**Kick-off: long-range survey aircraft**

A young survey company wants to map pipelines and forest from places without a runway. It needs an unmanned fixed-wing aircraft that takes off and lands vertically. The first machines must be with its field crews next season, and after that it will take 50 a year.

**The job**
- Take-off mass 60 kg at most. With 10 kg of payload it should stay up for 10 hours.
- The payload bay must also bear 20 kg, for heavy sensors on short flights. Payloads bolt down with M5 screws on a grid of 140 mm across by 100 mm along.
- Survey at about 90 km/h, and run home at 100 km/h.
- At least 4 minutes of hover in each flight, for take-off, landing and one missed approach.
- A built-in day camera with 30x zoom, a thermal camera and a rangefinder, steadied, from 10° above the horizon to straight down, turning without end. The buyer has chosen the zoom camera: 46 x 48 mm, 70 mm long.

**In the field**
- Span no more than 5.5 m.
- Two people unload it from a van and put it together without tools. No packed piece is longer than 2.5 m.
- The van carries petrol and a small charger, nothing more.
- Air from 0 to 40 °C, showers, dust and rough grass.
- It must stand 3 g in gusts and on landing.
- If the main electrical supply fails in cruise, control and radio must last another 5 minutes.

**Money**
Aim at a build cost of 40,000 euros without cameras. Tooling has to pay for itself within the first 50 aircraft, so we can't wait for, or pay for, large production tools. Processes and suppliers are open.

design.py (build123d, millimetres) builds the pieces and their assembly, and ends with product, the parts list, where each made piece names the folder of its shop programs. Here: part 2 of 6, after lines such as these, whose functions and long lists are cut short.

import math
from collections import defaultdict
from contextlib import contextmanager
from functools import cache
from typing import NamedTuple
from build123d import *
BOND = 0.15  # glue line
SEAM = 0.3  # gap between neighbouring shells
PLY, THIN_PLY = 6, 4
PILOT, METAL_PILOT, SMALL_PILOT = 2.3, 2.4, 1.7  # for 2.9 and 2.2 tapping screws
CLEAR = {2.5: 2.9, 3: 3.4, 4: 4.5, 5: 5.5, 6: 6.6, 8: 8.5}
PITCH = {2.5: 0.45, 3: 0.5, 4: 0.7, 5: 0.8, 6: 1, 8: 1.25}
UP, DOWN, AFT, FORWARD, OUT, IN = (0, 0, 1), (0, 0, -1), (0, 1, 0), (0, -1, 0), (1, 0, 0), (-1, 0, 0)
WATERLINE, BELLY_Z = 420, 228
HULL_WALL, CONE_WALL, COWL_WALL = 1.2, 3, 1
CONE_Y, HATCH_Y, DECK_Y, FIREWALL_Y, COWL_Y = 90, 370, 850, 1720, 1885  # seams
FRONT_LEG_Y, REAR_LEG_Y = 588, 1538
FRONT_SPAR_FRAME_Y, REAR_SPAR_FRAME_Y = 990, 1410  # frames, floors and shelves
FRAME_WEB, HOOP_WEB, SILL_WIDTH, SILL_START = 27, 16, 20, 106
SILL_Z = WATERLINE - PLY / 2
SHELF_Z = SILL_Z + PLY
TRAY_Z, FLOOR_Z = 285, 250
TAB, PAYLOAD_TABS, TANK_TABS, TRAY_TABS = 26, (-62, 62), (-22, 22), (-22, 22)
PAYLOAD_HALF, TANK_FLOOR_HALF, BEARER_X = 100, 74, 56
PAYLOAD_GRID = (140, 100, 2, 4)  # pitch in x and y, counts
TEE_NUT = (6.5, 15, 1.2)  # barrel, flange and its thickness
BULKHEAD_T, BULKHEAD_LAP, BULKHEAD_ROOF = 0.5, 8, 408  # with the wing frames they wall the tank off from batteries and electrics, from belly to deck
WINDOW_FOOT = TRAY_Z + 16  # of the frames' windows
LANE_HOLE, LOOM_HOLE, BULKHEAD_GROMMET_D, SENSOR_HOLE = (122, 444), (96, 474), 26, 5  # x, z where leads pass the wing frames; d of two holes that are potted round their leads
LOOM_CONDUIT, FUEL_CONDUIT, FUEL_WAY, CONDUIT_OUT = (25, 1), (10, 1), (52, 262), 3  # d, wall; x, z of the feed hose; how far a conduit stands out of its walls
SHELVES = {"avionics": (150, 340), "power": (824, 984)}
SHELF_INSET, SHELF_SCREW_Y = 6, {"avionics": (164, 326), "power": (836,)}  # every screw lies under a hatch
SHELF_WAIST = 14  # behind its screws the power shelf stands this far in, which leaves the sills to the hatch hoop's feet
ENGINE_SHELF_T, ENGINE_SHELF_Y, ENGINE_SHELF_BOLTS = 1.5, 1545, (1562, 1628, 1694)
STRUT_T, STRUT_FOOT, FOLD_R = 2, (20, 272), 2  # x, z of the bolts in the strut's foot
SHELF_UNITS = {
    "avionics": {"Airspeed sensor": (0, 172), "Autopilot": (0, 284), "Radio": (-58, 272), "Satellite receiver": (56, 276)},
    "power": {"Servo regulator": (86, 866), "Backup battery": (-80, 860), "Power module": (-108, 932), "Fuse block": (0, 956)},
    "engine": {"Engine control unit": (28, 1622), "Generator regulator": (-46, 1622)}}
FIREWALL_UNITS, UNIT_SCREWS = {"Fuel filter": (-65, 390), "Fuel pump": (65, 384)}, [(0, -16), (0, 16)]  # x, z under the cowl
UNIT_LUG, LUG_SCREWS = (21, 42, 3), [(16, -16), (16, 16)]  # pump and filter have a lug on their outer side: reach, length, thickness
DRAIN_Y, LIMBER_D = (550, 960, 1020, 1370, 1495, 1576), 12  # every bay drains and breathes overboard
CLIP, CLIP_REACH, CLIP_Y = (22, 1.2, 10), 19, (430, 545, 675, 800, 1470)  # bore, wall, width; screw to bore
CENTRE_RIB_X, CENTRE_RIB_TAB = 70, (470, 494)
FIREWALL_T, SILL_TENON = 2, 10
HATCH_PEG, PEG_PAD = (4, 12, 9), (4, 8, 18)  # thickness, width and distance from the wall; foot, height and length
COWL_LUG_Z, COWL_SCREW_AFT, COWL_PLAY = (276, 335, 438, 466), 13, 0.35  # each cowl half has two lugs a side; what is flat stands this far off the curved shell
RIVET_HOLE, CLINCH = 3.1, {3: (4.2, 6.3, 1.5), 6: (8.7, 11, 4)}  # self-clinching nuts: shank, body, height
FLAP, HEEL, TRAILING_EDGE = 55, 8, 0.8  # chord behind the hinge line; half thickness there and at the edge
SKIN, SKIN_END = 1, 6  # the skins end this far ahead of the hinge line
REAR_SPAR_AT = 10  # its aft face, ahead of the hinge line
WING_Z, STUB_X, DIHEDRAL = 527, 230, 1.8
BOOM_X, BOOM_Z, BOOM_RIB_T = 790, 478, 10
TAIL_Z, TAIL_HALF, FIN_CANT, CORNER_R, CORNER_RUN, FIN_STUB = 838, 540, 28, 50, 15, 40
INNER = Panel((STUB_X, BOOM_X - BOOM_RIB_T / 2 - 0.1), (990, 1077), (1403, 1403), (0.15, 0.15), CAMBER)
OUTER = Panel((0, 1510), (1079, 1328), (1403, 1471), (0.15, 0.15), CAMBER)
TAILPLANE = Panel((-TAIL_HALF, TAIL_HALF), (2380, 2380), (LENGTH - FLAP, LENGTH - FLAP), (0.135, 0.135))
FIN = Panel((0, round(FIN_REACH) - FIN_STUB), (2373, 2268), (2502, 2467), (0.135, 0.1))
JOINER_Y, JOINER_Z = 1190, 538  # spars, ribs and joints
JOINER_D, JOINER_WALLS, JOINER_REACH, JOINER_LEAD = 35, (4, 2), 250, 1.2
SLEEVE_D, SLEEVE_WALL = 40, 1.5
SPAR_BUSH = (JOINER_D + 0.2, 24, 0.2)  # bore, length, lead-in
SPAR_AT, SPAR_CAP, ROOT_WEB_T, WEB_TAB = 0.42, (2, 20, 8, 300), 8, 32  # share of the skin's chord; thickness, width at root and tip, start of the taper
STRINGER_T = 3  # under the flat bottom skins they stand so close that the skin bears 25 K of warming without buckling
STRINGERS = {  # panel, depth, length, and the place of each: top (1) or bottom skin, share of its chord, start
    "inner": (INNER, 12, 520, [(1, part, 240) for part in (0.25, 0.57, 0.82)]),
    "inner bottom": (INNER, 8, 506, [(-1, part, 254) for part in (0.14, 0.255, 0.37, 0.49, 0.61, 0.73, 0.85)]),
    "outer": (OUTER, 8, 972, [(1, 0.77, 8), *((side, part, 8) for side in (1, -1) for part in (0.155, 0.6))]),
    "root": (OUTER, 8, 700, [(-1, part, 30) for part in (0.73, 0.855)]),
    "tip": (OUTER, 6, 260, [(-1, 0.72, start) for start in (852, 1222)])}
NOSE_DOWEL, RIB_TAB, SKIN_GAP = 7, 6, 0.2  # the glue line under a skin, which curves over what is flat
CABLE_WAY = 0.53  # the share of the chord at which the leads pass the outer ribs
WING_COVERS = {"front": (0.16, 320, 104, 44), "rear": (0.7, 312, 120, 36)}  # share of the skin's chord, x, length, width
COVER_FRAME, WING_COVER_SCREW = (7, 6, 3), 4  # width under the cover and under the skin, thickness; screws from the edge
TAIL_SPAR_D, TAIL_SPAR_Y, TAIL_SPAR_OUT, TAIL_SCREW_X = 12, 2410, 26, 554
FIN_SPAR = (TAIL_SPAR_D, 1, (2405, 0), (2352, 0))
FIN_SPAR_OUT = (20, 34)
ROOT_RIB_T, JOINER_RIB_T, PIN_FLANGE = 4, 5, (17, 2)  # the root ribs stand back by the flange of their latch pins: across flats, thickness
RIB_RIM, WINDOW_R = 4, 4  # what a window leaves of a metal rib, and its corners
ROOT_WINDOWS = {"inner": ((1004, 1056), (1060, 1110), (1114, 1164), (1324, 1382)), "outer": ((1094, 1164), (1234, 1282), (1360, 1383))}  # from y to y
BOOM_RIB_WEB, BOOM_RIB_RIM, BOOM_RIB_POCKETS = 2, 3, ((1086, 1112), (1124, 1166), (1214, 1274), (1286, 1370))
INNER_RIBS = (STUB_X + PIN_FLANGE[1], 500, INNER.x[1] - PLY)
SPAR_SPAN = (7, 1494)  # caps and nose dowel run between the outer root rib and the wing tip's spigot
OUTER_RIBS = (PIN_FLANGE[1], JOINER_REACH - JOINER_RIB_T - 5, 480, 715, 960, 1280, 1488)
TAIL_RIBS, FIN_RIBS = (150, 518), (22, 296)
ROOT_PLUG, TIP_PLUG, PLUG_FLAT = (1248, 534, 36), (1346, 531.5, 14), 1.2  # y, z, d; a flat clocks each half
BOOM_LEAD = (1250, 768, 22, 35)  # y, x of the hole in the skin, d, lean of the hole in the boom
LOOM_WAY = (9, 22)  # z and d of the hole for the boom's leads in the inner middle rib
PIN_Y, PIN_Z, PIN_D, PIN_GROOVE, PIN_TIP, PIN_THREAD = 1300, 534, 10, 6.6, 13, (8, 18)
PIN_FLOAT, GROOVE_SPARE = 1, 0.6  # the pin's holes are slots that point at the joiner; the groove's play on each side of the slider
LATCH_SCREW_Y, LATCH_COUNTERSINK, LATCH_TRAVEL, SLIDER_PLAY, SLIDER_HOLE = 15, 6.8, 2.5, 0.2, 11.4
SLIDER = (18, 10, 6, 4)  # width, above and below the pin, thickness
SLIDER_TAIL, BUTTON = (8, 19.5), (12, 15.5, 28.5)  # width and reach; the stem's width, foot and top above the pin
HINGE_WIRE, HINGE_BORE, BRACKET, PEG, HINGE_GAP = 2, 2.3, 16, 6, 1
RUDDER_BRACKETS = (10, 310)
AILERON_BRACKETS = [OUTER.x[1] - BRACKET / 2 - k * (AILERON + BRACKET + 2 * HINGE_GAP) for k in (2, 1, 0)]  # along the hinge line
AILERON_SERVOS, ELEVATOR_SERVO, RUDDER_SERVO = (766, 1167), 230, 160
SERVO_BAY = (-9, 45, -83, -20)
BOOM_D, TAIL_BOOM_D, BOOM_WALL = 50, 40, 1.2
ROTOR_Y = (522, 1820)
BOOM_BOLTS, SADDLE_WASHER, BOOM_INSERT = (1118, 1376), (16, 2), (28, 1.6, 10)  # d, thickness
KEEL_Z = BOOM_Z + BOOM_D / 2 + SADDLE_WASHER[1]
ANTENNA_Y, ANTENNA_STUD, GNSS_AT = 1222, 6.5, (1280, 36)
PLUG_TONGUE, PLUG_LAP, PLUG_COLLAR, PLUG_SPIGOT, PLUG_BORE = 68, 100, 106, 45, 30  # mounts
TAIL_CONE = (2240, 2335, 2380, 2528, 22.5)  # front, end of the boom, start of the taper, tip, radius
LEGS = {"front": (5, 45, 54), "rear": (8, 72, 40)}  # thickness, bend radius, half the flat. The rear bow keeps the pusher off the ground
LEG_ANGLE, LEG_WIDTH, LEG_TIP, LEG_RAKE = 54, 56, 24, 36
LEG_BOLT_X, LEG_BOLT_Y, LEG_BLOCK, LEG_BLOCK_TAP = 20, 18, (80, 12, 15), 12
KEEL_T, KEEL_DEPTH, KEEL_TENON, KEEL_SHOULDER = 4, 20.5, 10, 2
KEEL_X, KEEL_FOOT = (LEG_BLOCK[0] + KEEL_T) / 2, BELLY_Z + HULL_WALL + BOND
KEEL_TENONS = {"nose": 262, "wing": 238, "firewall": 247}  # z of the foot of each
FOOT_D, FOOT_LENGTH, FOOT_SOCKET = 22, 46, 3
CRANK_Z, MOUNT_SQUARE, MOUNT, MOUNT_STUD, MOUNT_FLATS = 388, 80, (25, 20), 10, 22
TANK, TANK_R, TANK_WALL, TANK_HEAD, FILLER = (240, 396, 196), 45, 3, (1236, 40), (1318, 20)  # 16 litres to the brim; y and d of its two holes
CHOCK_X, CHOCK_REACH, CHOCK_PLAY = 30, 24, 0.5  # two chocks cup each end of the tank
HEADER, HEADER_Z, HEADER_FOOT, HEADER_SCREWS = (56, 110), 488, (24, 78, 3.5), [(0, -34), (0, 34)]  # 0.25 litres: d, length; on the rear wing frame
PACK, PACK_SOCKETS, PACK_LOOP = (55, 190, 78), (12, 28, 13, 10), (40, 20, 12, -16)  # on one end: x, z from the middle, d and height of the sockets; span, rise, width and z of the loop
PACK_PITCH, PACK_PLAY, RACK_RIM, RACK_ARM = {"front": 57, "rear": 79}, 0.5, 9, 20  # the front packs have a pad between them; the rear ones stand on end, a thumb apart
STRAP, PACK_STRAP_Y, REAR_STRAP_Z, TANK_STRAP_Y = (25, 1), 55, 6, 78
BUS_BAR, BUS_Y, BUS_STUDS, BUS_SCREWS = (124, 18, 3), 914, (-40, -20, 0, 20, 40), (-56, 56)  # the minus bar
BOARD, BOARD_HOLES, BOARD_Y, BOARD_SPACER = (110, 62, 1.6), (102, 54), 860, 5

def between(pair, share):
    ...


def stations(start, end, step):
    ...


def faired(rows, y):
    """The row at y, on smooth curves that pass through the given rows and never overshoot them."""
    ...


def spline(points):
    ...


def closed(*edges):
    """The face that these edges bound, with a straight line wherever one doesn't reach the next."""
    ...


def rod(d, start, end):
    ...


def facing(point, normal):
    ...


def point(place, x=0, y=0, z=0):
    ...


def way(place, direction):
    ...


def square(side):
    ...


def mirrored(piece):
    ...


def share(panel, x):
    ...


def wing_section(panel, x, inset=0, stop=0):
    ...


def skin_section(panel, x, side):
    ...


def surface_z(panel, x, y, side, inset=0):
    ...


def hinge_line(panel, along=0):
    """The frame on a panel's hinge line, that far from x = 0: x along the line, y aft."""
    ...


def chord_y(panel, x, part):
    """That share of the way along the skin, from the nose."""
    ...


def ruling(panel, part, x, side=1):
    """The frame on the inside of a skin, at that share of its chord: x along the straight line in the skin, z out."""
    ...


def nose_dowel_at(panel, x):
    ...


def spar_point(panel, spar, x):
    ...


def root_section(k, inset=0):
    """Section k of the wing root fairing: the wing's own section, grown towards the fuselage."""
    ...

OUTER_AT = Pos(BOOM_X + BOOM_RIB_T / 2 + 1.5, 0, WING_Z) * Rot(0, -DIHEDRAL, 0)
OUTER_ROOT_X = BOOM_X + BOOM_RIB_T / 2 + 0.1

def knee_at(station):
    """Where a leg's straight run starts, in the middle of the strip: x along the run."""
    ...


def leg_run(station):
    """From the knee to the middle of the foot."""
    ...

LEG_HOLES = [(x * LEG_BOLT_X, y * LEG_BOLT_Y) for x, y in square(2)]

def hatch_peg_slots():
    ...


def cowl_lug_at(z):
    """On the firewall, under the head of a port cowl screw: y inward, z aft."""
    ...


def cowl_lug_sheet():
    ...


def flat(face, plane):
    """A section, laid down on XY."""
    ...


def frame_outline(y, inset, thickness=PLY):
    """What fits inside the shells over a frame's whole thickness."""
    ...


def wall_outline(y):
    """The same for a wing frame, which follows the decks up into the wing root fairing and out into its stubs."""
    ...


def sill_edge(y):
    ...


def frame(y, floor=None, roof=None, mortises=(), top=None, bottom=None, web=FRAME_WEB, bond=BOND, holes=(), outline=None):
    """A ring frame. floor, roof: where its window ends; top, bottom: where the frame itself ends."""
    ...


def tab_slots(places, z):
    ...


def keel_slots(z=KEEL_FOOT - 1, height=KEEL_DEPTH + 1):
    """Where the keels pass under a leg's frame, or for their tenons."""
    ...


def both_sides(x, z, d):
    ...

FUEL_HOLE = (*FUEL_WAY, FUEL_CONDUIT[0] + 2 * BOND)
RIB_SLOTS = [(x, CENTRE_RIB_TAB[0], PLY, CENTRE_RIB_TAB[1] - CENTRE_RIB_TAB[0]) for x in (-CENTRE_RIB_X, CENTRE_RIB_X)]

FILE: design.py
def shelf_waist():
    return sill_edge(SHELVES["power"][1]) - SHELF_WAIST


def make_hatch_hoop():
    """The power shelf slides through under it, and is held down by it. The back rises over it, so it is cut closer to the shell than the frames."""
    return frame(DECK_Y, mortises=[(0, SHELF_Z - 1, 2 * shelf_waist() + 0.4, THIN_PLY + 1.2)], bottom=SHELF_Z, web=HOOP_WEB, bond=BOND / 2)


BULKHEADS = {"front": FRONT_SPAR_FRAME_Y, "rear": REAR_SPAR_FRAME_Y}


def wing_frame(station, mortises, holes):
    """Bonded all round with a fillet of epoxy, and so is all that passes through it."""
    y = BULKHEADS[station]
    return frame(y, WINDOW_FOOT, BULKHEAD_ROOF, mortises + RIB_SLOTS, holes=holes + both_sides(*LANE_HOLE, LOOM_CONDUIT[0] + 2 * BOND), outline=wall_outline(y))


def make_front_wing_frame():
    return wing_frame("front", tab_slots(PAYLOAD_TABS + TANK_TABS, FLOOR_Z), both_sides(*LOOM_HOLE, BULKHEAD_GROMMET_D))


def make_rear_wing_frame():
    holes = [FUEL_HOLE, (*LOOM_HOLE, SENSOR_HOLE), *((x, HEADER_Z + z, PILOT) for x, z in HEADER_SCREWS)]
    return wing_frame("rear", tab_slots(TANK_TABS, FLOOR_Z) + tab_slots(TRAY_TABS, TRAY_Z) + keel_slots(KEEL_TENONS["wing"], KEEL_TENON), holes)


def bulkhead(station):
    """Bonded over the window of a wing frame, on the tank's side."""
    outline = frame_outline(BULKHEADS[station], FRAME_WEB - BULKHEAD_LAP)
    with BuildPart() as part:
        with BuildSketch():
            add(outline)
            with Locations((0, (WINDOW_FOOT + BULKHEAD_ROOF) / 2)):
                Rectangle(400, BULKHEAD_ROOF - WINDOW_FOOT + 2 * BULKHEAD_LAP, mode=Mode.INTERSECT)
        extrude(amount=BULKHEAD_T)
    return part.part


def make_front_bulkhead():
    return bulkhead("front")


def make_rear_bulkhead():
    return bulkhead("rear")


def make_rear_leg_frame():
    return frame(REAR_LEG_Y, WINDOW_FOOT, mortises=tab_slots(TRAY_TABS, TRAY_Z) + keel_slots(), top=SILL_Z, holes=[FUEL_HOLE, *both_sides(*STRUT_FOOT, CLEAR[3])])


FIREWALL_GROMMETS, GROMMET_D = ((-28, 458), (0, 460), (28, 458)), 16
FIREWALL_FRONT = FIREWALL_Y - FIREWALL_T


def tenon_x():
    """The middle of a sill's tenon in the firewall."""
    return round(sill_edge(FIREWALL_FRONT) - SILL_WIDTH / 2)


def firewall_unit_at(name):
    """Its lug points outward."""
    x, z = FIREWALL_UNITS[name]
    return Pos(x, FIREWALL_Y, z) * Rot(-90, 0, 0) * Rot(0, 0, 180 * (x < 0))


def cowl_rivets(z):
    """Those of a port lug, on the firewall's aft face."""
    return [cowl_lug_at(z) * Pos(0, y, 0) for d, _, y, _ in cowl_lug_sheet().holes if d == RIVET_HOLE]


def make_firewall():
    outline = frame_outline(FIREWALL_Y - FIREWALL_T / 2, HULL_WALL + BOND, FIREWALL_T)
    rivets = [(side * at.position.X, at.position.Z) for z in COWL_LUG_Z for at in cowl_rivets(z) for side in (1, -1)]
    nuts = [(p.X, p.Z) for name in FIREWALL_UNITS for p in (point(firewall_unit_at(name), x, y) for x, y in LUG_SCREWS)]
    with BuildPart() as part:
        with BuildSketch():
            add(outline)
            with Locations((0, CRANK_Z)), Locations(square(MOUNT_SQUARE)):
                Circle(CLEAR[6] / 2, mode=Mode.SUBTRACT)
            for d, places in ((RIVET_HOLE, rivets), (CLINCH[3][0], nuts), (GROMMET_D, FIREWALL_GROMMETS), (FUEL_HOLE[2], [FUEL_WAY])):
                with Locations(*places):
                    Circle(d / 2, mode=Mode.SUBTRACT)
            with Locations((0, WATERLINE)), GridLocations(2 * tenon_x(), 0, 2, 1):
                Rectangle(SILL_TENON + 0.3, PLY + 0.3, mode=Mode.SUBTRACT)
            with Locations((0, KEEL_TENONS["firewall"] + KEEL_TENON / 2)), GridLocations(2 * KEEL_X, 0, 2, 1):
                Rectangle(KEEL_T + 0.3, KEEL_TENON + 0.3, mode=Mode.SUBTRACT)
        extrude(amount=FIREWALL_T)
    return part.part


class Folded(NamedTuple):
    """A sheet that is folded across x."""
    t: float
    path: list  # (y, z) of the ends and corners of its middle
    plan: list  # (half width, y)
    holes: list  # (d, x, y, z), and the same at -x


def sheet_hole(sheet, hole):
    """In the middle of the sheet, z square to it."""
    centre, sides = Vector(hole[1:]), [Edge.make_line((hole[1], *a), (hole[1], *b)) for a, b in zip(sheet.path, sheet.path[1:])]
    return facing(centre, Vector(OUT).cross(min(sides, key=lambda side: side.distance_to(centre)) % 0))


def folded(sheet):
    t, path, plan, holes = sheet
    with BuildPart() as part:
        with BuildSketch(Plane.YZ):
            with BuildLine():
                FilletPolyline(*path, radius=FOLD_R + t / 2)
            trace(line_width=t)
        extrude(amount=200, both=True)
        with BuildSketch():
            Polygon(*plan, *[(-x, y) for x, y in plan[::-1]], align=None)
        extrude(amount=600, both=True, mode=Mode.INTERSECT)
        for d, x, y, z in holes:
            with Locations([sheet_hole(sheet, (d, across, y, z)) for across in sorted({x, -x})]):
                Cylinder(d / 2, 2 * t, mode=Mode.SUBTRACT)
    return part.part


def engine_shelf_bolts():
    return [(round(sill_edge(y) - SILL_WIDTH / 2), y) for y in ENGINE_SHELF_BOLTS]


def engine_shelf_sheet():
    t, mount = ENGINE_SHELF_T, MOUNT_SQUARE / 2
    level, face, shoulder = SILL_Z - t / 2, FIREWALL_FRONT - t / 2, FIREWALL_FRONT - 12
    plan = [(round(sill_edge(y)) - 3, y) for y in (ENGINE_SHELF_Y, shoulder)] + [(mount + 14, shoulder), (mount + 14, FIREWALL_Y)]
    holes = [(CLINCH[6][0], mount, face, CRANK_Z + mount), *((CLEAR[3], x, y, level) for x, y in engine_shelf_bolts()), (36, 94, 1590, level)]
    return Folded(t, [(ENGINE_SHELF_Y, level), (face, level), (face, CRANK_Z + mount + 11)], plan, holes)


def engine_strut_sheet():
    t, mount, (x, z) = STRUT_T, MOUNT_SQUARE / 2, STRUT_FOOT
    foot, face, low = REAR_LEG_Y + PLY / 2 + t / 2, FIREWALL_FRONT - t / 2, CRANK_Z - mount
    plan = [(x + 12, REAR_LEG_Y), (x + 12, foot + 12), (mount + 12, face - 12), (mount + 12, FIREWALL_Y)]
    return Folded(t, [(foot, z - 8), (foot, z + 14), (face, low - 16), (face, low + 11)], plan, [(CLEAR[3], x, foot, z), (CLINCH[6][0], mount, face, low)])


def make_engine_shelf():
    """Ties the upper engine mounts to both sills."""
    return folded(engine_shelf_sheet())


def make_engine_strut():
    """Props the lower engine mounts against the rear leg frame."""
    return folded(engine_strut_sheet())


def floor(start, end, half, tabs, windows, window_width, length=0):
    """A floor between two frames, with tabs through both."""
    with BuildPart() as part:
        with BuildSketch():
            with Locations((0, (start + end) / 2)):
                Rectangle(2 * half, length or end - start - PLY)
                with Locations([(x, 0) for x in tabs]):
                    Rectangle(TAB, end - start + PLY)
                with GridLocations(0, (end - start - 30) / windows, 1, windows):
                    RectangleRounded(window_width, (end - start - 30) / windows - 24, 12, mode=Mode.SUBTRACT)
                if tabs == PAYLOAD_TABS:  # M5 tee nuts for the payload
                    with GridLocations(*PAYLOAD_GRID):
                        Circle(TEE_NUT[0] / 2, mode=Mode.SUBTRACT)
        extrude(amount=THIN_PLY)
    return part.part


FRONT_PACKS_HALF, REAR_PACKS_HALF = ((PACK_PITCH[station] + PACK[0]) / 2 for station in ("front", "rear"))
REAR_PACKS_Y = (REAR_SPAR_FRAME_Y + REAR_LEG_Y) / 2


def make_battery_tray():
    return floor(HATCH_Y, FRONT_LEG_Y, FRONT_PACKS_HALF, TRAY_TABS, 2, 40)


def make_rear_battery_tray():
    return floor(REAR_SPAR_FRAME_Y, REAR_LEG_Y, REAR_PACKS_HALF, TRAY_TABS, 1, 40, 2 * PACK[0])


def pack_wells():
    """The places of the rear packs, with room for their strap on the outer side."""
    with BuildSketch() as sketch:
        with Locations((0, REAR_PACKS_Y)), GridLocations(PACK_PITCH["rear"] + STRAP[1], 0, 2, 1):
            Rectangle(PACK[0] + STRAP[1] + 2 * PACK_PLAY, PACK[2] + 2 * PACK_PLAY)
    return sketch.sketch


def make_pack_seat():
    """Bonded on the rear tray, round the feet of the packs."""
    wells = pack_wells()
    with BuildPart() as part:
        with BuildSketch():
            with Locations((0, REAR_PACKS_Y)):
                Rectangle(2 * REAR_PACKS_HALF, PACK[2] + 2 * RACK_RIM)
            add(wells, mode=Mode.SUBTRACT)
        extrude(amount=THIN_PLY)
    return part.part


def make_pack_rack():
    """Bonded under the sills by its four arms. It guides the rear packs in and keeps them upright."""
    wells, (front, rear), waist = pack_wells(), (REAR_PACKS_Y + side * (PACK[2] / 2 + RACK_RIM) for side in (-1, 1)), REAR_PACKS_HALF + RACK_RIM
    arms = [(sill_edge(y) - 4, y) for y in (front, front + RACK_ARM, rear - RACK_ARM, rear)]
    side = [*arms[:2], (waist, front + RACK_ARM), (waist, rear - RACK_ARM), *arms[2:]]
    with BuildPart() as part:
        with BuildSketch() as sketch:
            Polygon(*side, *[(-x, y) for x, y in side[::-1]], align=None)
            fillet(sketch.vertices(), 3)
            add(wells, mode=Mode.SUBTRACT)
        extrude(amount=THIN_PLY)
    return part.part


def make_payload_shelf():
    return floor(FRONT_LEG_Y, FRONT_SPAR_FRAME_Y, PAYLOAD_HALF, PAYLOAD_TABS, 4, 100)


def make_tank_floor():
    return floor(FRONT_SPAR_FRAME_Y, REAR_SPAR_FRAME_Y, TANK_FLOOR_HALF, TANK_TABS, 3, 74)


def bearer(start, end, straps=()):
    """Stands between the belly and a floor, from frame to frame. Lying flat: x aft, y up."""
    with BuildPart() as part:
        with BuildSketch():
            with Locations(((start + end) / 2, FLOOR_Z)):
                Rectangle(end - start - PLY, FLOOR_Z - BELLY_Z - HULL_WALL - BOND, align=(Align.CENTER, Align.MAX))
                for y in straps:
                    with Locations((y, 0)):
                        RectangleRounded(STRAP[0] + 4, 4 * STRAP[1], 1, mode=Mode.SUBTRACT)
            with Locations([(y, BELLY_Z + HULL_WALL) for y in (start + 30, end - 30)]):
                Circle(LIMBER_D / 2, mode=Mode.SUBTRACT)
        extrude(amount=PLY)
    return part.part


def make_payload_bearer():
    return bearer(FRONT_LEG_Y, FRONT_SPAR_FRAME_Y)


def make_tank_bearer():
    return bearer(FRONT_SPAR_FRAME_Y, REAR_SPAR_FRAME_Y, (-TANK_STRAP_Y, TANK_STRAP_Y))


def shelf_screws(name):
    return [(side * (sill_edge(y) - 2 * SHELF_INSET), y) for side in (1, -1) for y in SHELF_SCREW_Y[name]]


def clip_at(y):
    """A cable clip's screw on the port sill: x outward."""
    return Pos(sill_edge(y) - SILL_WIDTH / 2, y, SHELF_Z)


def make_sill():
    """The strip behind the seam between belly, decks and hatches."""
    edge = [(sill_edge(y), y) for y in stations(SILL_START, FIREWALL_FRONT, 35)]
    outline, slots = closed(spline(edge), spline([(x - SILL_WIDTH, y) for x, y in edge[::-1]])), hatch_peg_slots()
    screws = [(x, y) for name in SHELVES for x, y in shelf_screws(name) if x > 0] + [tuple(clip_at(y).position)[:2] for y in CLIP_Y]
    with BuildPart() as part:
        extrude(outline, PLY, dir=(0, 0, 1))
        with Locations((tenon_x(), FIREWALL_FRONT - 0.2)):
            Box(SILL_TENON, 2 * FIREWALL_T, PLY, align=(Align.CENTER, Align.CENTER, Align.MIN))
        for d, places in ((PILOT, screws), (CLEAR[3], engine_shelf_bolts())):
            with Locations([(x, y, PLY) for x, y in places]):
                Hole(d / 2)
        with Locations(slots):
            Box(HATCH_PEG[0] + 0.5, HATCH_PEG[1] + 1.5, 3 * PLY, mode=Mode.SUBTRACT)
    return part.part


def board_screws():
    return [(x * BOARD_HOLES[0] / 2, BOARD_Y + y * BOARD_HOLES[1] / 2) for x, y in square(2)]


def shelf_side(*places):
    return [(sill_edge(y) - SHELF_INSET, y) for y in places]


def shelf(name, corners, holes):
    with BuildPart() as part:
        with BuildSketch() as sketch:
            Polygon(*corners, *[(-x, y) for x, y in corners[::-1]], align=None)
            fillet(sketch.vertices(), 2.5)
            for d, places in [(CLEAR[3], shelf_screws(name)), *holes]:
                with Locations(places):
                    Circle(d / 2, mode=Mode.SUBTRACT)
        extrude(amount=THIN_PLY)
    return part.part


def make_avionics_shelf():
    """Notched for the nose hatch's pegs."""
    x, y, _ = hatch_peg_slots()[0].position
    return shelf("avionics", shelf_side(*SHELVES["avionics"]), [(40, [(0, 215)]), (2 * PEG_PAD[2] - 8, [(x + 2, y), (-x - 2, y)])])


SCREWED_UNITS = ("Power module", "Fuse block")


def unit_screws():
    return [(SHELF_UNITS["power"][name][0] + x, SHELF_UNITS["power"][name][1] + y) for name in SCREWED_UNITS for x, y in UNIT_SCREWS]


def make_power_shelf():
    (start, end), shoulder = SHELVES["power"], DECK_Y - PLY
    corners = [*shelf_side(start, shoulder), (shelf_waist(), shoulder), (shelf_waist(), end)]
    return shelf("power", corners, [(CLEAR[3], board_screws() + unit_screws() + [(x, BUS_Y) for x in BUS_SCREWS])])


def make_centre_rib():
    """Carries the wing joiner between the two wing frames."""
    start, end = FRONT_SPAR_FRAME_Y + PLY / 2, REAR_SPAR_FRAME_Y - PLY / 2
    low, high = CENTRE_RIB_TAB
    with BuildPart() as part:
        with BuildSketch():
            Polygon((start, low - 8), (end, low - 8), (end, high + 8), (JOINER_Y + 50, JOINER_Z + 27), (JOINER_Y - 50, JOINER_Z + 27), (start, high + 8), align=None)
            with Locations(((start + end) / 2, (low + high) / 2)):
                Rectangle(end - start + 2 * PLY, high - low)
            with Locations((JOINER_Y, JOINER_Z)):
                Circle(JOINER_D / 2 + BOND, mode=Mode.SUBTRACT)
            with Locations((JOINER_Y - 80, 505), (JOINER_Y + 80, 505)):
                Circle(24, mode=Mode.SUBTRACT)
            with Locations((JOINER_Y - 140, 494), (JOINER_Y + 140, 494)):
                Circle(15, mode=Mode.SUBTRACT)
        extrude(amount=PLY)
    return part.part


def make_leg_block():
    length, _, height = LEG_BLOCK
    with BuildPart() as part:
        Box(*LEG_BLOCK, align=(Align.CENTER, Align.CENTER, Align.MIN))
        with GridLocations(2 * LEG_BOLT_X, 0, 2, 1):
            Hole(3)  # M6
        with Locations([facing((side * length / 2, 0, height / 2), (side, 0, 0)) for side in (1, -1)]):
            Hole(2.5, LEG_BLOCK_TAP)  # M5
    return part.part


def keel(y, *ends):
    """Level over the leg at y, and from there straight to its tenons. ends: the frame's face, its far face and the tenon's foot. Lying flat: x aft, y up."""
    with BuildPart() as part:
        with BuildSketch():
            with Locations((y, KEEL_FOOT)):
                Rectangle(LEG_WIDTH, KEEL_DEPTH, align=(Align.CENTER, Align.MIN))
            for face, far, z in ends:
                root = y + math.copysign(LEG_WIDTH / 2, face - y)
                corners = [(root, KEEL_FOOT), (face, z - KEEL_SHOULDER), (face, z), (far, z),
                           (far, z + KEEL_TENON), (face, z + KEEL_TENON), (face, z + KEEL_TENON + KEEL_SHOULDER), (root, KEEL_FOOT + KEEL_DEPTH)]
                Polygon(*(corners if face > y else corners[::-1]), align=None)
            with Locations((y, KEEL_FOOT + LEG_BLOCK[2] / 2)), GridLocations(2 * LEG_BOLT_Y, 0, 2, 1):
                Circle(CLEAR[5] / 2, mode=Mode.SUBTRACT)
        extrude(amount=KEEL_T)
    return part.part


def make_front_keel():
    return keel(FRONT_LEG_Y, (HATCH_Y + PLY / 2, HATCH_Y - PLY / 2, KEEL_TENONS["nose"]))


def make_rear_keel():
    return keel(REAR_LEG_Y, (REAR_SPAR_FRAME_Y + PLY / 2, REAR_SPAR_FRAME_Y - PLY / 2, KEEL_TENONS["wing"]), (FIREWALL_FRONT, FIREWALL_Y, KEEL_TENONS["firewall"]))


def leg_outline(station):
    """The straight run of a leg, from its knee."""
    end = leg_run(station) + FOOT_SOCKET
    edge = [(0, LEG_WIDTH / 2), (end - 18, LEG_TIP / 2 - LEG_RAKE), (end, LEG_TIP / 2 - LEG_RAKE)]
    return [(x, y - (LEG_TIP if x else LEG_WIDTH)) for x, y in edge] + edge[::-1]


def leg(station):
    """A bow of strip: x across, the top of its middle at z = 0, its feet raked towards -y."""
    t, r, half = LEGS[station]
    with BuildPart() as part:
        with BuildSketch(Plane.XY.offset(-t)):
            Rectangle(half, LEG_WIDTH, align=(Align.MIN, Align.CENTER))
            with Locations([(x, y) for x, y in LEG_HOLES if x > 0]):
                Circle(CLEAR[6] / 2, mode=Mode.SUBTRACT)
        extrude(amount=t)
        revolve(part.faces().sort_by(Axis.X)[-1], Axis((half, 0, -t - r), (0, 1, 0)), LEG_ANGLE)
        with BuildSketch(Plane(knee_at(station))):
            Polygon(*leg_outline(station), align=None)
        extrude(amount=t / 2, both=True)
        mirror(about=Plane.YZ)
    return part.part


def make_leg():
    return leg("front")


def make_rear_leg():
    return leg("rear")


def foot(station):
    with BuildPart() as part:
        Cylinder(FOOT_D / 2, FOOT_LENGTH, rotation=(90, 0, 0))
        fillet(part.edges().filter_by(GeomType.CIRCLE), 7)
        with BuildSketch(Plane.XY.offset(-FOOT_SOCKET)):
            Rectangle(LEGS[station][0] + 0.1, LEG_TIP + 0.1)
        extrude(amount=FOOT_D, mode=Mode.SUBTRACT)
    return part.part


def make_foot():
    return foot("front")


def make_rear_foot():
    return foot("rear")


def tank_body(inset=0):
    with BuildPart() as part:
        Box(*(size - 2 * inset for size in TANK))
        fillet(part.edges(), TANK_R - inset)
    return part.part


TANK_Y, TANK_TOP = (FRONT_SPAR_FRAME_Y + REAR_SPAR_FRAME_Y) / 2, FLOOR_Z + THIN_PLY + TANK[2]


def make_tank():
    outside, room = tank_body(), tank_body(TANK_WALL)
    with BuildPart() as part:
        add(outside)
        add(room, mode=Mode.SUBTRACT)
        for y, d in (TANK_HEAD, FILLER):
            with Locations((0, y - TANK_Y, TANK[2] / 2)):
                Hole(d / 2, 2 * TANK_WALL)
    return part.part


def make_tank_chock():
    """Stands on the tank floor against a wing frame, and cups the tank's end. Lying flat: x from the frame, y up."""
    foot, middle = TANK_TOP - TANK[2], TANK_Y - FRONT_SPAR_FRAME_Y - PLY / 2
    with BuildPart() as part:
        with BuildSketch():
            with Locations((0, foot)):
                Rectangle(CHOCK_REACH, TANK[2], align=Align.MIN)
            with Locations((middle, foot + TANK[2] / 2)):
                RectangleRounded(TANK[1] + 2 * CHOCK_PLAY, TANK[2] + 2 * CHOCK_PLAY, TANK_R + CHOCK_PLAY, mode=Mode.SUBTRACT)
            with Locations((0, (WINDOW_FOOT + BULKHEAD_ROOF) / 2)):  # over the bulkhead's sheet
                Rectangle(2 * (BULKHEAD_T + BOND), BULKHEAD_ROOF - WINDOW_FOOT + 2 * BULKHEAD_LAP + 2, mode=Mode.SUBTRACT)
        extrude(amount=PLY)
    return part.part


def make_loom_conduit():
    """Sealed into both wing frames, so that the leads along a sill cross the tank's bay without entering it."""
    return tube("loom conduit")


def make_fuel_conduit():
    """Sealed into the rear wing frame and the firewall, so that the feed hose crosses the battery bay without entering it."""
    return tube("fuel conduit")


def make_bus_bar():
    with BuildPart() as part:
        with BuildSketch():
            RectangleRounded(*BUS_BAR[:2], 3)
            for d, places in ((5, BUS_STUDS), (CLEAR[3], BUS_SCREWS)):  # the M5 studs are pressed in
                with Locations([(x, 0) for x in places]):
                    Circle(d / 2, mode=Mode.SUBTRACT)
        extrude(amount=BUS_BAR[2])
    return part.part


def make_supply_board():
    with BuildPart() as part:
        with BuildSketch():
            RectangleRounded(*BOARD[:2], 3)
            with GridLocations(*BOARD_HOLES, 2, 2):
                Circle(1.6, mode=Mode.SUBTRACT)
        extrude(amount=BOARD[2])
    return part.part


# ======================================================================== Wing and tail skins

def servo_opening(panel, along):
    """The opening for a servo cover, seen from above."""
    x0, x1, y0, y1 = SERVO_BAY
    outline = Face.make_rect(x1 - x0 + 1, y1 - y0 + 1)
    return outline.fillet_2d(3.5, outline.vertices()).moved(hinge_line(panel, along) * Pos((x0 + x1) / 2, (y0 + y1) / 2))


def skin(panel, side, openings=(), holes=()):
    with BuildPart() as part:
        loft([skin_section(panel, x, side) for x in panel.x], ruled=True)
        for opening in openings:
            extrude(opening, 50, dir=(0, 0, side), mode=Mode.SUBTRACT)
        for x, y, d in holes:
            add(rod(d, (x, y, 0), (x, y, 40 * side)), mode=Mode.SUBTRACT)
    return part.part


BUTTON_HOLE, LEAD_HOLE = (INNER_RIBS[-1] - SLIDER[3] / 2, PIN_Y, BUTTON[0] + 1.5), (BOOM_LEAD[1], BOOM_LEAD[0], BOOM_LEAD[2])


def aileron_openings():
    return [servo_opening(OUTER, along) for along in AILERON_SERVOS]


def elevator_openings():
    opening = servo_opening(TAILPLANE, ELEVATOR_SERVO)
    return [opening, opening.mirror(Plane.YZ)]


def rudder_openings():
    return [servo_opening(FIN, RUDDER_SERVO)]


def cover_at(name):
    return ruling(INNER, *WING_COVERS[name][:2])


def cover_point(name, y):
    """Where the inside of the skin lies, about that far aft of a cover's middle: y, z in the cover's frame."""
    at = cover_at(name)
    x, y = at.position.X, at.position.Y + y
    return tuple(point(at.inverse(), x, y, surface_z(INNER, x, y, 1, SKIN)))[1:]


@cache
def cover_line(name):
    reach = WING_COVERS[name][3] / 2 + COVER_FRAME[1] + 3
    return [cover_point(name, y) for y in stations(-reach, reach, reach / 4)]


def cover_screws(name):
    """Their seats, in the cover's frame."""
    _, _, length, width = WING_COVERS[name]
    seats = []
    for y in (side * (width / 2 - WING_COVER_SCREW) for side in (1, -1)):
        before, here, after = (faired(cover_line(name), y + k)[0] for k in (-1, 0, 1))
        seats += [facing((side * (length / 2 - WING_COVER_SCREW), y, here + SKIN), (0, before - after, 2)) for side in (1, -1)]
    return seats


def cover_openings():
    """The openings for the covers, seen from above."""
    faces = []
    for name, (_, _, length, width) in WING_COVERS.items():
        at = cover_at(name)
        front, rear = (point(at, 0, y, faired(cover_line(name), y)[0] + SKIN / 2) for y in (-width / 2, width / 2))
        outline, middle, along = Face.make_rect(length, math.hypot(*tuple(rear - front)[:2])), (front + rear) / 2, way(at, OUT)
        faces.append(outline.fillet_2d(6, outline.vertices()).moved(Location(Plane((middle.X, middle.Y, 0), (along.X, along.Y, 0), UP))))
    return faces

def cover_slice(name, grow, low, high, hole, window=0):
    """A rounded patch that follows the skin, from low to high over its inside."""
    _, _, length, width = WING_COVERS[name]
    line, seats = cover_line(name), cover_screws(name)
    section = closed(spline([(0, y, z + high) for y, z in line]), spline([(0, y, z + low) for y, z in line[::-1]]))
    with BuildPart() as part:
        extrude(section, length, both=True)
        with BuildSketch():
            RectangleRounded(length + 2 * grow, width + 2 * grow, 6 + grow)
            if window:
                RectangleRounded(length - 2 * window, width - 2 * window, 3, mode=Mode.SUBTRACT)
        extrude(amount=20, both=True, mode=Mode.INTERSECT)
        add([rod(hole, (0, 0, -10), (0, 0, 2)).moved(seat) for seat in seats], mode=Mode.SUBTRACT)
    return part.part


def wing_cover(name):
    """Flush with the inner panel's top skin."""
    return cover_slice(name, -1.5 * SEAM, -BOND, SKIN, 2.5)


def cover_frame(name):
    """Bonded under the rim of the opening."""
    inner, outer, t = COVER_FRAME
    return cover_slice(name, outer, -BOND - t, -BOND, SMALL_PILOT, inner)


def make_front_wing_cover():
    return wing_cover("front")


def make_front_cover_frame():
    return cover_frame("front")


def make_rear_wing_cover():
    """Over the root plug's leads and the latch pin's nut."""
    return wing_cover("rear")


def make_rear_cover_frame():
    return cover_frame("rear")


def make_port_inner_top_skin():
    return skin(INNER, 1, cover_openings(), [BUTTON_HOLE])


def make_port_inner_bottom_skin():
    return skin(INNER, -1, holes=[LEAD_HOLE])


def make_port_outer_top_skin():
    return skin(OUTER, 1)


def make_port_outer_bottom_skin():
    return skin(OUTER, -1, aileron_openings())


def make_port_fin_outer_skin():
    return skin(FIN, 1)


def make_port_fin_inner_skin():
    return skin(FIN, -1, rudder_openings())


def make_starboard_inner_top_skin():
    return mirrored(make_port_inner_top_skin())


def make_starboard_inner_bottom_skin():
    return mirrored(make_port_inner_bottom_skin())


def make_starboard_outer_top_skin():
    return mirrored(make_port_outer_top_skin())


def make_starboard_outer_bottom_skin():
    return mirrored(make_port_outer_bottom_skin())


def make_starboard_fin_outer_skin():
    return mirrored(make_port_fin_outer_skin())


def make_starboard_fin_inner_skin():
    return mirrored(make_port_fin_inner_skin())


def make_tailplane_top_skin():
    return skin(TAILPLANE, 1)


def make_tailplane_bottom_skin():
    return skin(TAILPLANE, -1, elevator_openings())


# ======================================================================== Ribs and spars

class Opening(NamedTuple):
    """A hole in a rib: round, a slot that is longer by slant, or keyed by a flat on top."""
    y: float
    z: float
    d: float
    slant: float = 0
    flat: float = 0


def opening_face(hole):
    with BuildSketch() as sketch:
        with Locations((hole.y, hole.z)):
            SlotOverall(hole.d + hole.slant, hole.d) if hole.slant else Circle(hole.d / 2)
            if hole.flat:
                with Locations((0, hole.d / 2 - hole.flat)):
                    Rectangle(hole.d, hole.d, align=(Align.CENTER, Align.MIN), mode=Mode.SUBTRACT)
    return sketch.sketch.face()


def rib(panel, x, thickness, holes, lighten=(), notches=(), inset=SKIN + BOND, tab=True, latch=False):
    """A rib from x outward, lying flat: x aft, y up. lighten: where along the chord it is opened up; tab: it keys into the rear spar."""
    small = min((x, x + thickness), key=lambda at: between(panel.hinge, share(panel, at)) - between(panel.nose, share(panel, at)))
    outline = flat(wing_section(panel, small, inset, FLAP + SKIN_END), Plane.YZ)
    sweep = abs(panel.hinge[1] - panel.hinge[0]) / (panel.x[1] - panel.x[0])
    end = min(between(panel.hinge, share(panel, at)) for at in (x, x + thickness)) - (REAR_SPAR_AT + THIN_PLY) * math.hypot(1, sweep)
    for y in lighten:
        top, bottom = surface_z(panel, small, y, 1, inset), surface_z(panel, small, y, -1, inset)
        holes = [*holes, Opening(y, (top + bottom) / 2, round(min(0.66 * (top - bottom), top - bottom - 9)))]
    cuts = [*map(opening_face, holes), *notches]
    with BuildPart() as part:
        with BuildSketch():
            add(outline)
            with Locations((end, 0)):
                Rectangle(50, 100, align=(Align.MIN, Align.CENTER), mode=Mode.SUBTRACT)
                if tab:
                    Rectangle(2 * THIN_PLY - 0.4, RIB_TAB)
            add(cuts, mode=Mode.SUBTRACT)
        extrude(amount=thickness)
        if latch:
            with Locations([(PIN_Y + y, PIN_Z - WING_Z, thickness) for y in (-LATCH_SCREW_Y, LATCH_SCREW_Y)]):
                CounterSinkHole(CLEAR[3] / 2, LATCH_COUNTERSINK / 2, counter_sink_angle=90)
    return part.part


def rib_window(panel, x, start, end, rim=RIB_RIM + SKIN, foot=None):
    """From y to y, that far inside the surface. foot: it reaches down to this level."""
    top, bottom = ([(y, surface_z(panel, x, y, side, rim)) for y in stations(start, end, 15)] for side in (1, -1))
    face = closed(spline(top), spline(bottom[::-1]) if foot is None else Edge.make_line((end, foot), (start, foot)))
    return face.fillet_2d(WINDOW_R, face.vertices())


def wing_hole(y, z, d, **more):
    return Opening(y, z - WING_Z, d, **more)


def spar_hole(panel, spar, x, thickness):
    """The slot for a swept spar."""
    a, b = spar_point(panel, spar, x), spar_point(panel, spar, x + thickness)
    return Opening((a.Y + b.Y) / 2, (a.Z + b.Z) / 2, spar[0] + 0.2, round(spar[0] * ((b - a).length / thickness - 1) + abs(b.Y - a.Y), 1))


def crossing(frame, width, thickness):
    """The slot that a strip of that width needs where it crosses a sheet askew."""
    along = way(frame, OUT)
    return (width + thickness * along.Y) / along.X + 0.3


def notch(panel, part, side, x, thickness, width, depth):
    """Where a strip that lies under a skin crosses a rib."""
    at = ruling(panel, part, x + thickness / 2, side)
    out = way(at, UP)
    return Face.make_rect(crossing(at, width, thickness), 2 * (depth + SKIN_GAP + 0.1)).moved(Pos(at.position.Y, at.position.Z) * Rot(0, 0, -math.degrees(math.atan2(out.Y, out.Z))))


def stringer_notches(panel, x, thickness):
    return [notch(panel, part, side, x, thickness, STRINGER_T, depth) for own, depth, length, places in STRINGERS.values() if own is panel
            for side, part, start in places if start < x < start + length]


def dowel_slot(panel, x, thickness):
    """Open to the front."""
    _, y, z = nose_dowel_at(panel, x + thickness)
    return Opening(y - 5 + BOND, z, NOSE_DOWEL + 2 * BOND, 10)


SLEEVE_HOLE = wing_hole(JOINER_Y, JOINER_Z, SLEEVE_D + 2 * BOND)
PIN_SEAT, PIN_HOLE = wing_hole(PIN_Y, PIN_Z, PIN_THREAD[0] + 0.2), wing_hole(PIN_Y, PIN_Z, PIN_D + 0.3, slant=PIN_FLOAT)


def plug_hole(plug):
    return wing_hole(*plug[:2], plug[2] + 2 * BOND, flat=PLUG_FLAT)


def make_port_stub_rib():
    outline = flat(root_section(0, HULL_WALL + BOND), Plane.YZ).moved(Pos(0, -WING_Z))
    cuts = [opening_face(hole) for hole in (wing_hole(JOINER_Y, JOINER_Z, JOINER_D + 2 * BOND), PIN_HOLE, plug_hole(ROOT_PLUG), Opening(1060, 6, 38), Opening(1120, 9, 42))]
    with BuildPart() as part:
        with BuildSketch():
            add(outline)
            with Locations((INNER.hinge[0], 0)):
                Rectangle(80, 100, align=(Align.MIN, Align.CENTER), mode=Mode.SUBTRACT)
            add(cuts, mode=Mode.SUBTRACT)
        extrude(amount=PLY)
        with Locations([(PIN_Y + y, PIN_Z - WING_Z, PLY) for y in (-LATCH_SCREW_Y, LATCH_SCREW_Y)]):
            CounterSinkHole(CLEAR[3] / 2, LATCH_COUNTERSINK / 2, counter_sink_angle=90)
    return part.part


def make_starboard_stub_rib():
    return mirrored(make_port_stub_rib())


def make_inner_root_rib():
    """Of metal, because the latch pin is clamped to it."""
    return rib(INNER, INNER_RIBS[0], ROOT_RIB_T, [SLEEVE_HOLE, PIN_SEAT, plug_hole(ROOT_PLUG)], (),
               [rib_window(INNER, INNER_RIBS[0], *span) for span in ROOT_WINDOWS["inner"]], tab=False)


def make_inner_middle_rib():
    x = INNER_RIBS[1]
    web = Face.make_rect(THIN_PLY + 0.3, SLEEVE_D).moved(Pos(JOINER_Y, SLEEVE_HOLE.z + SLEEVE_D / 2))
    return rib(INNER, x, THIN_PLY, [SLEEVE_HOLE, dowel_slot(INNER, x, THIN_PLY), Opening(BOOM_LEAD[0], *LOOM_WAY)], (1100, 1145, 1360),
               [web, *stringer_notches(INNER, x, THIN_PLY)])


def make_port_inner_end_rib():
    return rib(INNER, INNER_RIBS[2], PLY, [SLEEVE_HOLE, PIN_HOLE, plug_hole(TIP_PLUG)], (1125,), tab=False, latch=True)


def make_starboard_inner_end_rib():
    return mirrored(make_port_inner_end_rib())


def make_inner_spar_web():
    """Stands on the spar and carries the top skin. Lying flat: x outboard, y up."""
    start, end = INNER_RIBS[0] + ROOT_RIB_T + BOND, INNER_RIBS[2] - BOND
    top = [(x, surface_z(INNER, x, JOINER_Y, 1, SKIN + SKIN_GAP)) for x in stations(end, start, 90)]
    foot = SLEEVE_HOLE.z + SLEEVE_D / 2 + 0.05
    outline = closed(Edge.make_line((start, foot), (end, foot)), spline(top))
    with BuildPart() as part:
        extrude(outline, THIN_PLY, dir=UP)
    return part.part


def cap_width(x):
    _, root, tip, taper = SPAR_CAP
    return between((root, tip), max(x - taper, 0) / (SPAR_SPAN[1] - taper))


def web_at(aft=0):
    """The outer spar's upright plane, or one that far behind it: x along it from the panel's root, y up, z forward."""
    at = ruling(OUTER, SPAR_AT, 0)
    along = way(at, OUT)
    return Pos(0, at.position.Y, 0) * Rot(0, 0, math.degrees(math.atan2(along.Y, along.X))) * Location(Plane.XZ.offset(-aft))


def web_edge(x, side, aft=0):
    """Where the web meets a cap, at the panel's station x and that far behind the spar's plane."""
    along = way(web_at(), OUT)
    return (x + aft * along.Y) / along.X, point(ruling(OUTER, SPAR_AT, x, side), 0, side * aft, -SKIN_GAP - SPAR_CAP[0] - 0.1).Z


def web_middle(x):
    return (web_edge(x, 1)[1] + web_edge(x, -1)[1]) / 2


def mortise(x, thickness, front, rear):
    """For the tabs of webs that lie from front to rear behind the spar's plane."""
    y = chord_y(OUTER, x + thickness / 2, SPAR_AT) + (front + rear) / 2 / way(web_at(), OUT).X
    return Face.make_rect(crossing(web_at(), rear - front, thickness), WEB_TAB + 0.3).moved(Pos(y, web_middle(x)))


ROOT_WEB = (THIN_PLY / 2, THIN_PLY / 2 + ROOT_WEB_T)  # its faces, behind the spar's plane
ROOT_RIB_X = OUTER_ROOT_X + OUTER_RIBS[0] - OUTER_AT.position.X  # in the panel's frame, on its chord


def make_outer_spar():
    """The web between the two caps, from the joiner rib to the tip; the ribs drop into its slots. Lying flat."""
    start, shoulder = OUTER_RIBS[1], OUTER_RIBS[1] + JOINER_RIB_T + 0.05
    corners = [web_edge(shoulder, -1, THIN_PLY / 2), web_edge(SPAR_SPAN[1] + 3, -1), web_edge(SPAR_SPAN[1] + 3, 1), web_edge(shoulder, 1, THIN_PLY / 2)]
    tab, slot = (web_edge(start, 1, THIN_PLY / 2)[0], web_middle(start)), crossing(web_at(), THIN_PLY, THIN_PLY)
    slots = [(web_edge(x + THIN_PLY / 2, 1)[0], web_middle(x)) for x in OUTER_RIBS[2:]]
    with BuildPart() as part:
        with BuildSketch():
            Polygon(*corners, align=None)
            with Locations(tab):
                Rectangle(2 * JOINER_RIB_T, WEB_TAB, align=(Align.MIN, Align.CENTER))
            with Locations(slots):
                Rectangle(slot, 50, align=(Align.CENTER, Align.MIN), mode=Mode.SUBTRACT)
        extrude(amount=THIN_PLY)
    return part.part


def make_root_web():
    """Takes the shear between the two ribs that hold the joiner, with a tab through each. Lying flat."""
    front, rear = ROOT_WEB
    lean, end = math.tan(math.radians(DIHEDRAL)), OUTER_RIBS[1]
    inner = [(x + z * lean, z) for x, z in (web_edge(ROOT_RIB_X + ROOT_RIB_T + 0.05, side, rear) for side in (1, -1))]
    outer = [(web_edge(end - 0.05, side, front)[0], web_edge(end, side, rear)[1]) for side in (-1, 1)]
    with BuildPart() as part:
        with BuildSketch():
            Polygon(*inner, *outer, align=None)
            with Locations((web_edge(ROOT_RIB_X + 1, 1, rear)[0], web_middle(ROOT_RIB_X))):
                Rectangle(2 * ROOT_RIB_T, WEB_TAB, align=(Align.MIN, Align.CENTER))
            with Locations((web_edge(end + JOINER_RIB_T, 1, front)[0], web_middle(end))):
                Rectangle(2 * JOINER_RIB_T, WEB_TAB, align=(Align.MAX, Align.CENTER))
        extrude(amount=ROOT_WEB_T)
    return part.part


def make_spar_cap():
    """Bonded between a skin and the webs. Along x."""
    t, root, tip, taper = SPAR_CAP
    edge = [(0, root / 2), (taper - SPAR_SPAN[0], root / 2), (round((SPAR_SPAN[1] - SPAR_SPAN[0]) / way(web_at(), OUT).X), tip / 2)]
    with BuildPart() as part:
        with BuildSketch():
            Polygon(*[(x, -y) for x, y in edge], *edge[::-1], align=None)
        extrude(amount=t)
    return part.part


def stringer(name):
    """Stands on edge inside a skin. Lying flat."""
    _, depth, length, _ = STRINGERS[name]
    with BuildPart() as part:
        Box(length, depth, STRINGER_T, align=Align.MIN)
    return part.part


def make_inner_stringer():
    return stringer("inner")


def make_inner_bottom_stringer():
    return stringer("inner bottom")


def make_outer_stringer():
    return stringer("outer")


def make_root_stringer():
    return stringer("root")


def make_tip_stringer():
    return stringer("tip")


def make_outer_root_rib():
    """It stands upright, by the boom rib, while the panel rises from it."""
    return rib(OUTER, OUTER_RIBS[0], ROOT_RIB_T, [wing_hole(JOINER_Y, JOINER_Z, JOINER_D + 2 * BOND), PIN_SEAT, plug_hole(TIP_PLUG)], (),
               [mortise(ROOT_RIB_X, ROOT_RIB_T, *ROOT_WEB), *(rib_window(OUTER, OUTER_RIBS[0], *span) for span in ROOT_WINDOWS["outer"])], SKIN + 0.2, tab=False)


def outer_rib(k, thickness=THIN_PLY, lighten=(0.28, CABLE_WAY), holes=(), web=None):
    """lighten: shares of the chord."""
    x = OUTER_RIBS[k]
    slot = Face.make_rect(crossing(web_at(), THIN_PLY, thickness), 50).moved(Pos(chord_y(OUTER, x + thickness / 2, SPAR_AT), web_middle(x) - 25))
    caps = [notch(OUTER, SPAR_AT, side, x, thickness, cap_width(x), SPAR_CAP[0]) for side in (1, -1)]
    return rib(OUTER, x, thickness, [dowel_slot(OUTER, x, thickness), *holes], [round(chord_y(OUTER, x, part)) for part in lighten],
               [web or slot, *caps, *stringer_notches(OUTER, x, thickness)])


def make_joiner_rib():
    height = (JOINER_Z - WING_Z) / math.cos(math.radians(DIHEDRAL)) - (OUTER_RIBS[1] + JOINER_RIB_T / 2) * math.tan(math.radians(DIHEDRAL))
    return outer_rib(1, JOINER_RIB_T, (CABLE_WAY, 0.665), [Opening(JOINER_Y, height, JOINER_D + 0.4)], mortise(OUTER_RIBS[1], JOINER_RIB_T, -THIN_PLY / 2, ROOT_WEB[1]))


def make_outer_rib_a():
    return outer_rib(2)


def make_outer_rib_b():
    return outer_rib(3)


def make_outer_rib_c():
    return outer_rib(4)


def make_outer_rib_d():
    return outer_rib(5)


def make_tip_rib():
    return outer_rib(6)


def make_tailplane_rib():
    return rib(TAILPLANE, 0, THIN_PLY, [Opening(TAIL_SPAR_Y, 0, TAIL_SPAR_D + 2 * BOND)], (2436, 2462))


def make_upper_fin_rib():
    return rib(FIN, FIN_RIBS[0], THIN_PLY, [spar_hole(FIN, FIN_SPAR, FIN_RIBS[0], THIN_PLY)], (2436,))


def make_lower_fin_rib():
    return rib(FIN, FIN_RIBS[1], THIN_PLY, [spar_hole(FIN, FIN_SPAR, FIN_RIBS[1], THIN_PLY)], (2318, 2392))


BOOM_RIB_HOLES = [wing_hole(JOINER_Y, JOINER_Z, SLEEVE_D + 0.1), PIN_HOLE, wing_hole(*TIP_PLUG[:2], TIP_PLUG[2] + 1), Opening(1147, 5, 26), Opening(1242, 7, 38)]
BOOM_RIB_TAPS = [(y, KEEL_Z - WING_Z, 21) for y in BOOM_BOLTS] + [(*GNSS_AT, -14)]


@cache
def boom_rib_outline():
    section, keel = flat(wing_section(INNER, BOOM_X), Plane.YZ), KEEL_Z - WING_Z
    with BuildSketch() as sketch:
        add(section)
        Polygon((BOOM_BOLTS[0] - 12, keel), (BOOM_BOLTS[1] + 10, keel), (BOOM_BOLTS[1] + 14, 0), (BOOM_BOLTS[0] - 22, 0), align=None)
        with Locations(GNSS_AT):  # seat of the satellite antenna
            Rectangle(12, 14, align=(Align.CENTER, Align.MAX))
        fillet([v for v in sketch.vertices() if keel + 1 < v.Y < GNSS_AT[1] - 1 and BOOM_BOLTS[0] - 22 < v.X < BOOM_BOLTS[1] + 14], 3.2)
    return sketch.sketch


def boom_rib_pockets():
    """Between the sleeve and the tapped holes. Those between the boom's bolts reach down to the keel."""
    return [rib_window(INNER, BOOM_X, start, end, BOOM_RIB_RIM, KEEL_Z - WING_Z + BOOM_RIB_RIM if start > BOOM_BOLTS[0] else None) for start, end in BOOM_RIB_POCKETS]


def make_boom_rib():
    """A slice of wing that carries the boom, pocketed from both sides to a web. It sits on the end of the inner spar, and the latch pin passes through it."""
    outline, cuts, pockets = boom_rib_outline(), [opening_face(hole) for hole in BOOM_RIB_HOLES], boom_rib_pockets()
    depth = (BOOM_RIB_T - BOOM_RIB_WEB) / 2
    with BuildPart() as part:
        with BuildSketch():
            add(outline)
            add(cuts, mode=Mode.SUBTRACT)
        extrude(amount=BOOM_RIB_T)
        for z in (0, BOOM_RIB_T - depth):
            with BuildSketch(Plane.XY.offset(z)):
                add(pockets)
            extrude(amount=depth, dir=UP, mode=Mode.SUBTRACT)
        add([rod(6, (y, z, BOOM_RIB_T / 2), (y, z + depth, BOOM_RIB_T / 2)) for y, z, depth in BOOM_RIB_TAPS], mode=Mode.SUBTRACT)  # M6
        add(rod(6 - PITCH[6], (*GNSS_AT, BOOM_RIB_T / 2), (GNSS_AT[0], -40, BOOM_RIB_T / 2)), mode=Mode.SUBTRACT)  # way for the antenna's lead
    return part.part


class Tube(NamedTuple):
    d: float
    wall: float
    length: float


def spar_length(panel, spar, start, end):
    return round((spar_point(panel, spar, end) - spar_point(panel, spar, start)).length)


INNER_DOWEL_SPAN = (INNER_RIBS[0] + ROOT_RIB_T + 1, INNER_RIBS[2] - 1)


def dowel_length(panel, span):
    return int((nose_dowel_at(panel, span[1]) - nose_dowel_at(panel, span[0])).length)


TUBES = {
    "centre joiner": Tube(JOINER_D, JOINER_WALLS[0], 2 * (STUB_X + JOINER_REACH)),
    "outer joiner": Tube(JOINER_D, JOINER_WALLS[1], 2 * JOINER_REACH + BOOM_RIB_T),
    "inner spar": Tube(SLEEVE_D, SLEEVE_WALL, BOOM_X + BOOM_RIB_T // 2 - STUB_X - 1),
    "inner nose dowel": Tube(NOSE_DOWEL, 0, dowel_length(INNER, INNER_DOWEL_SPAN)),
    "outer nose dowel": Tube(NOSE_DOWEL, 0, dowel_length(OUTER, SPAR_SPAN)),
    "tail spar": Tube(TAIL_SPAR_D, 2, 2 * (TAIL_HALF + TAIL_SPAR_OUT)),
    "fin spar": Tube(*FIN_SPAR[:2], spar_length(FIN, FIN_SPAR, -FIN_SPAR_OUT[0], FIN.x[1] + FIN_SPAR_OUT[1])),
    "boom": Tube(BOOM_D, BOOM_WALL, ROTOR_Y[1] - ROTOR_Y[0] - 2 * PLUG_COLLAR),
    "tail boom": Tube(TAIL_BOOM_D, BOOM_WALL, TAIL_CONE[1] - ROTOR_Y[1] - PLUG_COLLAR),
    "loom conduit": Tube(*LOOM_CONDUIT, REAR_SPAR_FRAME_Y - FRONT_SPAR_FRAME_Y + PLY + 2 * CONDUIT_OUT),
    "fuel conduit": Tube(*FUEL_CONDUIT, FIREWALL_Y - REAR_SPAR_FRAME_Y + PLY // 2 + 2 * CONDUIT_OUT),
    "aileron wire": Tube(HINGE_WIRE, 0, AILERON_BRACKETS[-1] - AILERON_BRACKETS[0] + BRACKET - 2),
    "elevator wire": Tube(HINGE_WIRE, 0, 2 * TAIL_HALF - 2),
    "rudder wire": Tube(HINGE_WIRE, 0, RUDDER_BRACKETS[1] - RUDDER_BRACKETS[0] + BRACKET - 2)}


def tube(name, holes=(), lead_in=0):
    """Along z from 0. holes: (d, from, to)."""
    d, wall, length = TUBES[name]
    with BuildPart() as part:
        with BuildSketch():
            Circle(d / 2)
            if wall:
                Circle(d / 2 - wall, mode=Mode.SUBTRACT)
        extrude(amount=length)
        if lead_in:
            chamfer(part.edges().filter_by(GeomType.CIRCLE).group_by(SortBy.RADIUS)[-1], lead_in)
        for hole in holes:
            add(rod(*hole), mode=Mode.SUBTRACT)
    return part.part


def make_centre_joiner():
    return tube("centre joiner", lead_in=JOINER_LEAD)


def make_outer_joiner():
    return tube("outer joiner", lead_in=JOINER_LEAD)


def make_inner_spar():
    return tube("inner spar")


SPAR_BUSH_D = SLEEVE_D - 2 * SLEEVE_WALL - 2 * BOND


def make_spar_bush():
    """Bonded into the inner spar on a mandrel, at each end of each joiner's reach, so that the fit doesn't depend on the tube's bore."""
    bore, length, lead_in = SPAR_BUSH
    r, outside = bore / 2, SPAR_BUSH_D / 2
    return turned([(r + lead_in, 0), (outside, 0), (outside, length), (r + lead_in, length), (r, length - 4 * lead_in), (r, 4 * lead_in)])


def make_inner_nose_dowel():
    """Backs the seam between the skins."""
    return tube("inner nose dowel")


def make_outer_nose_dowel():
    return tube("outer nose dowel")


def make_fin_spar():
    return tube("fin spar")


TAIL_SPAR_TAPS = [TAIL_HALF + TAIL_SPAR_OUT + side * TAIL_SCREW_X for side in (-1, 1)]


def make_tail_spar():
    return tube("tail spar", [(4, (0, 10, z), (0, -10, z)) for z in TAIL_SPAR_TAPS])  # M4


def make_aileron_wire():
    return tube("aileron wire")


def make_elevator_wire():
    return tube("elevator wire")


def make_rudder_wire():
    return tube("rudder wire")


ELEVATOR_BRACKETS = (BRACKET / 2 - TAIL_HALF, 0, TAIL_HALF - BRACKET / 2)


def rear_spar(panel, ribs, pegs=()):
    """The web that closes a panel ahead of the hinge line, lying flat: x along the line, y up. ribs: x and thickness of those that key into it."""
    ends, line = [], hinge_line(panel)
    along = way(line, OUT)
    slots = [((x + t / 2 - (REAR_SPAR_AT + THIN_PLY / 2) * along.Y) / along.X, (t + THIN_PLY * abs(along.Y)) / along.X + 0.3) for x, t in ribs]
    for k, x in enumerate(panel.x):
        y = panel.hinge[k] - REAR_SPAR_AT
        ends.append([(x + (2 if k == 0 else -2), surface_z(panel, x, y - back, side, SKIN + 0.1)) for side, back in ((-1, 0), (1, 0))])
    with BuildPart() as part:
        with BuildSketch():
            Polygon(ends[0][0], ends[1][0], ends[1][1], ends[0][1], align=None)
            for x in pegs:
                with Locations((x, 0)):
                    Circle(PEG / 2 + 0.1, mode=Mode.SUBTRACT)
            for x, width in slots:
                with Locations((x, 0)):
                    Rectangle(width, RIB_TAB + 0.2, mode=Mode.SUBTRACT)
        extrude(amount=THIN_PLY)
    return part.part


def make_inner_rear_spar():
    return rear_spar(INNER, [(INNER_RIBS[1], THIN_PLY)])


def make_outer_rear_spar():
    return rear_spar(OUTER, [(OUTER_RIBS[1], JOINER_RIB_T), *((x, THIN_PLY) for x in OUTER_RIBS[2:])], AILERON_BRACKETS)


def make_tailplane_rear_spar():
    return rear_spar(TAILPLANE, [(start, THIN_PLY) for x in TAIL_RIBS for start in (x, -x - THIN_PLY)], ELEVATOR_BRACKETS)


def make_fin_rear_spar():
    return rear_spar(FIN, [(x, THIN_PLY) for x in FIN_RIBS], RUDDER_BRACKETS)
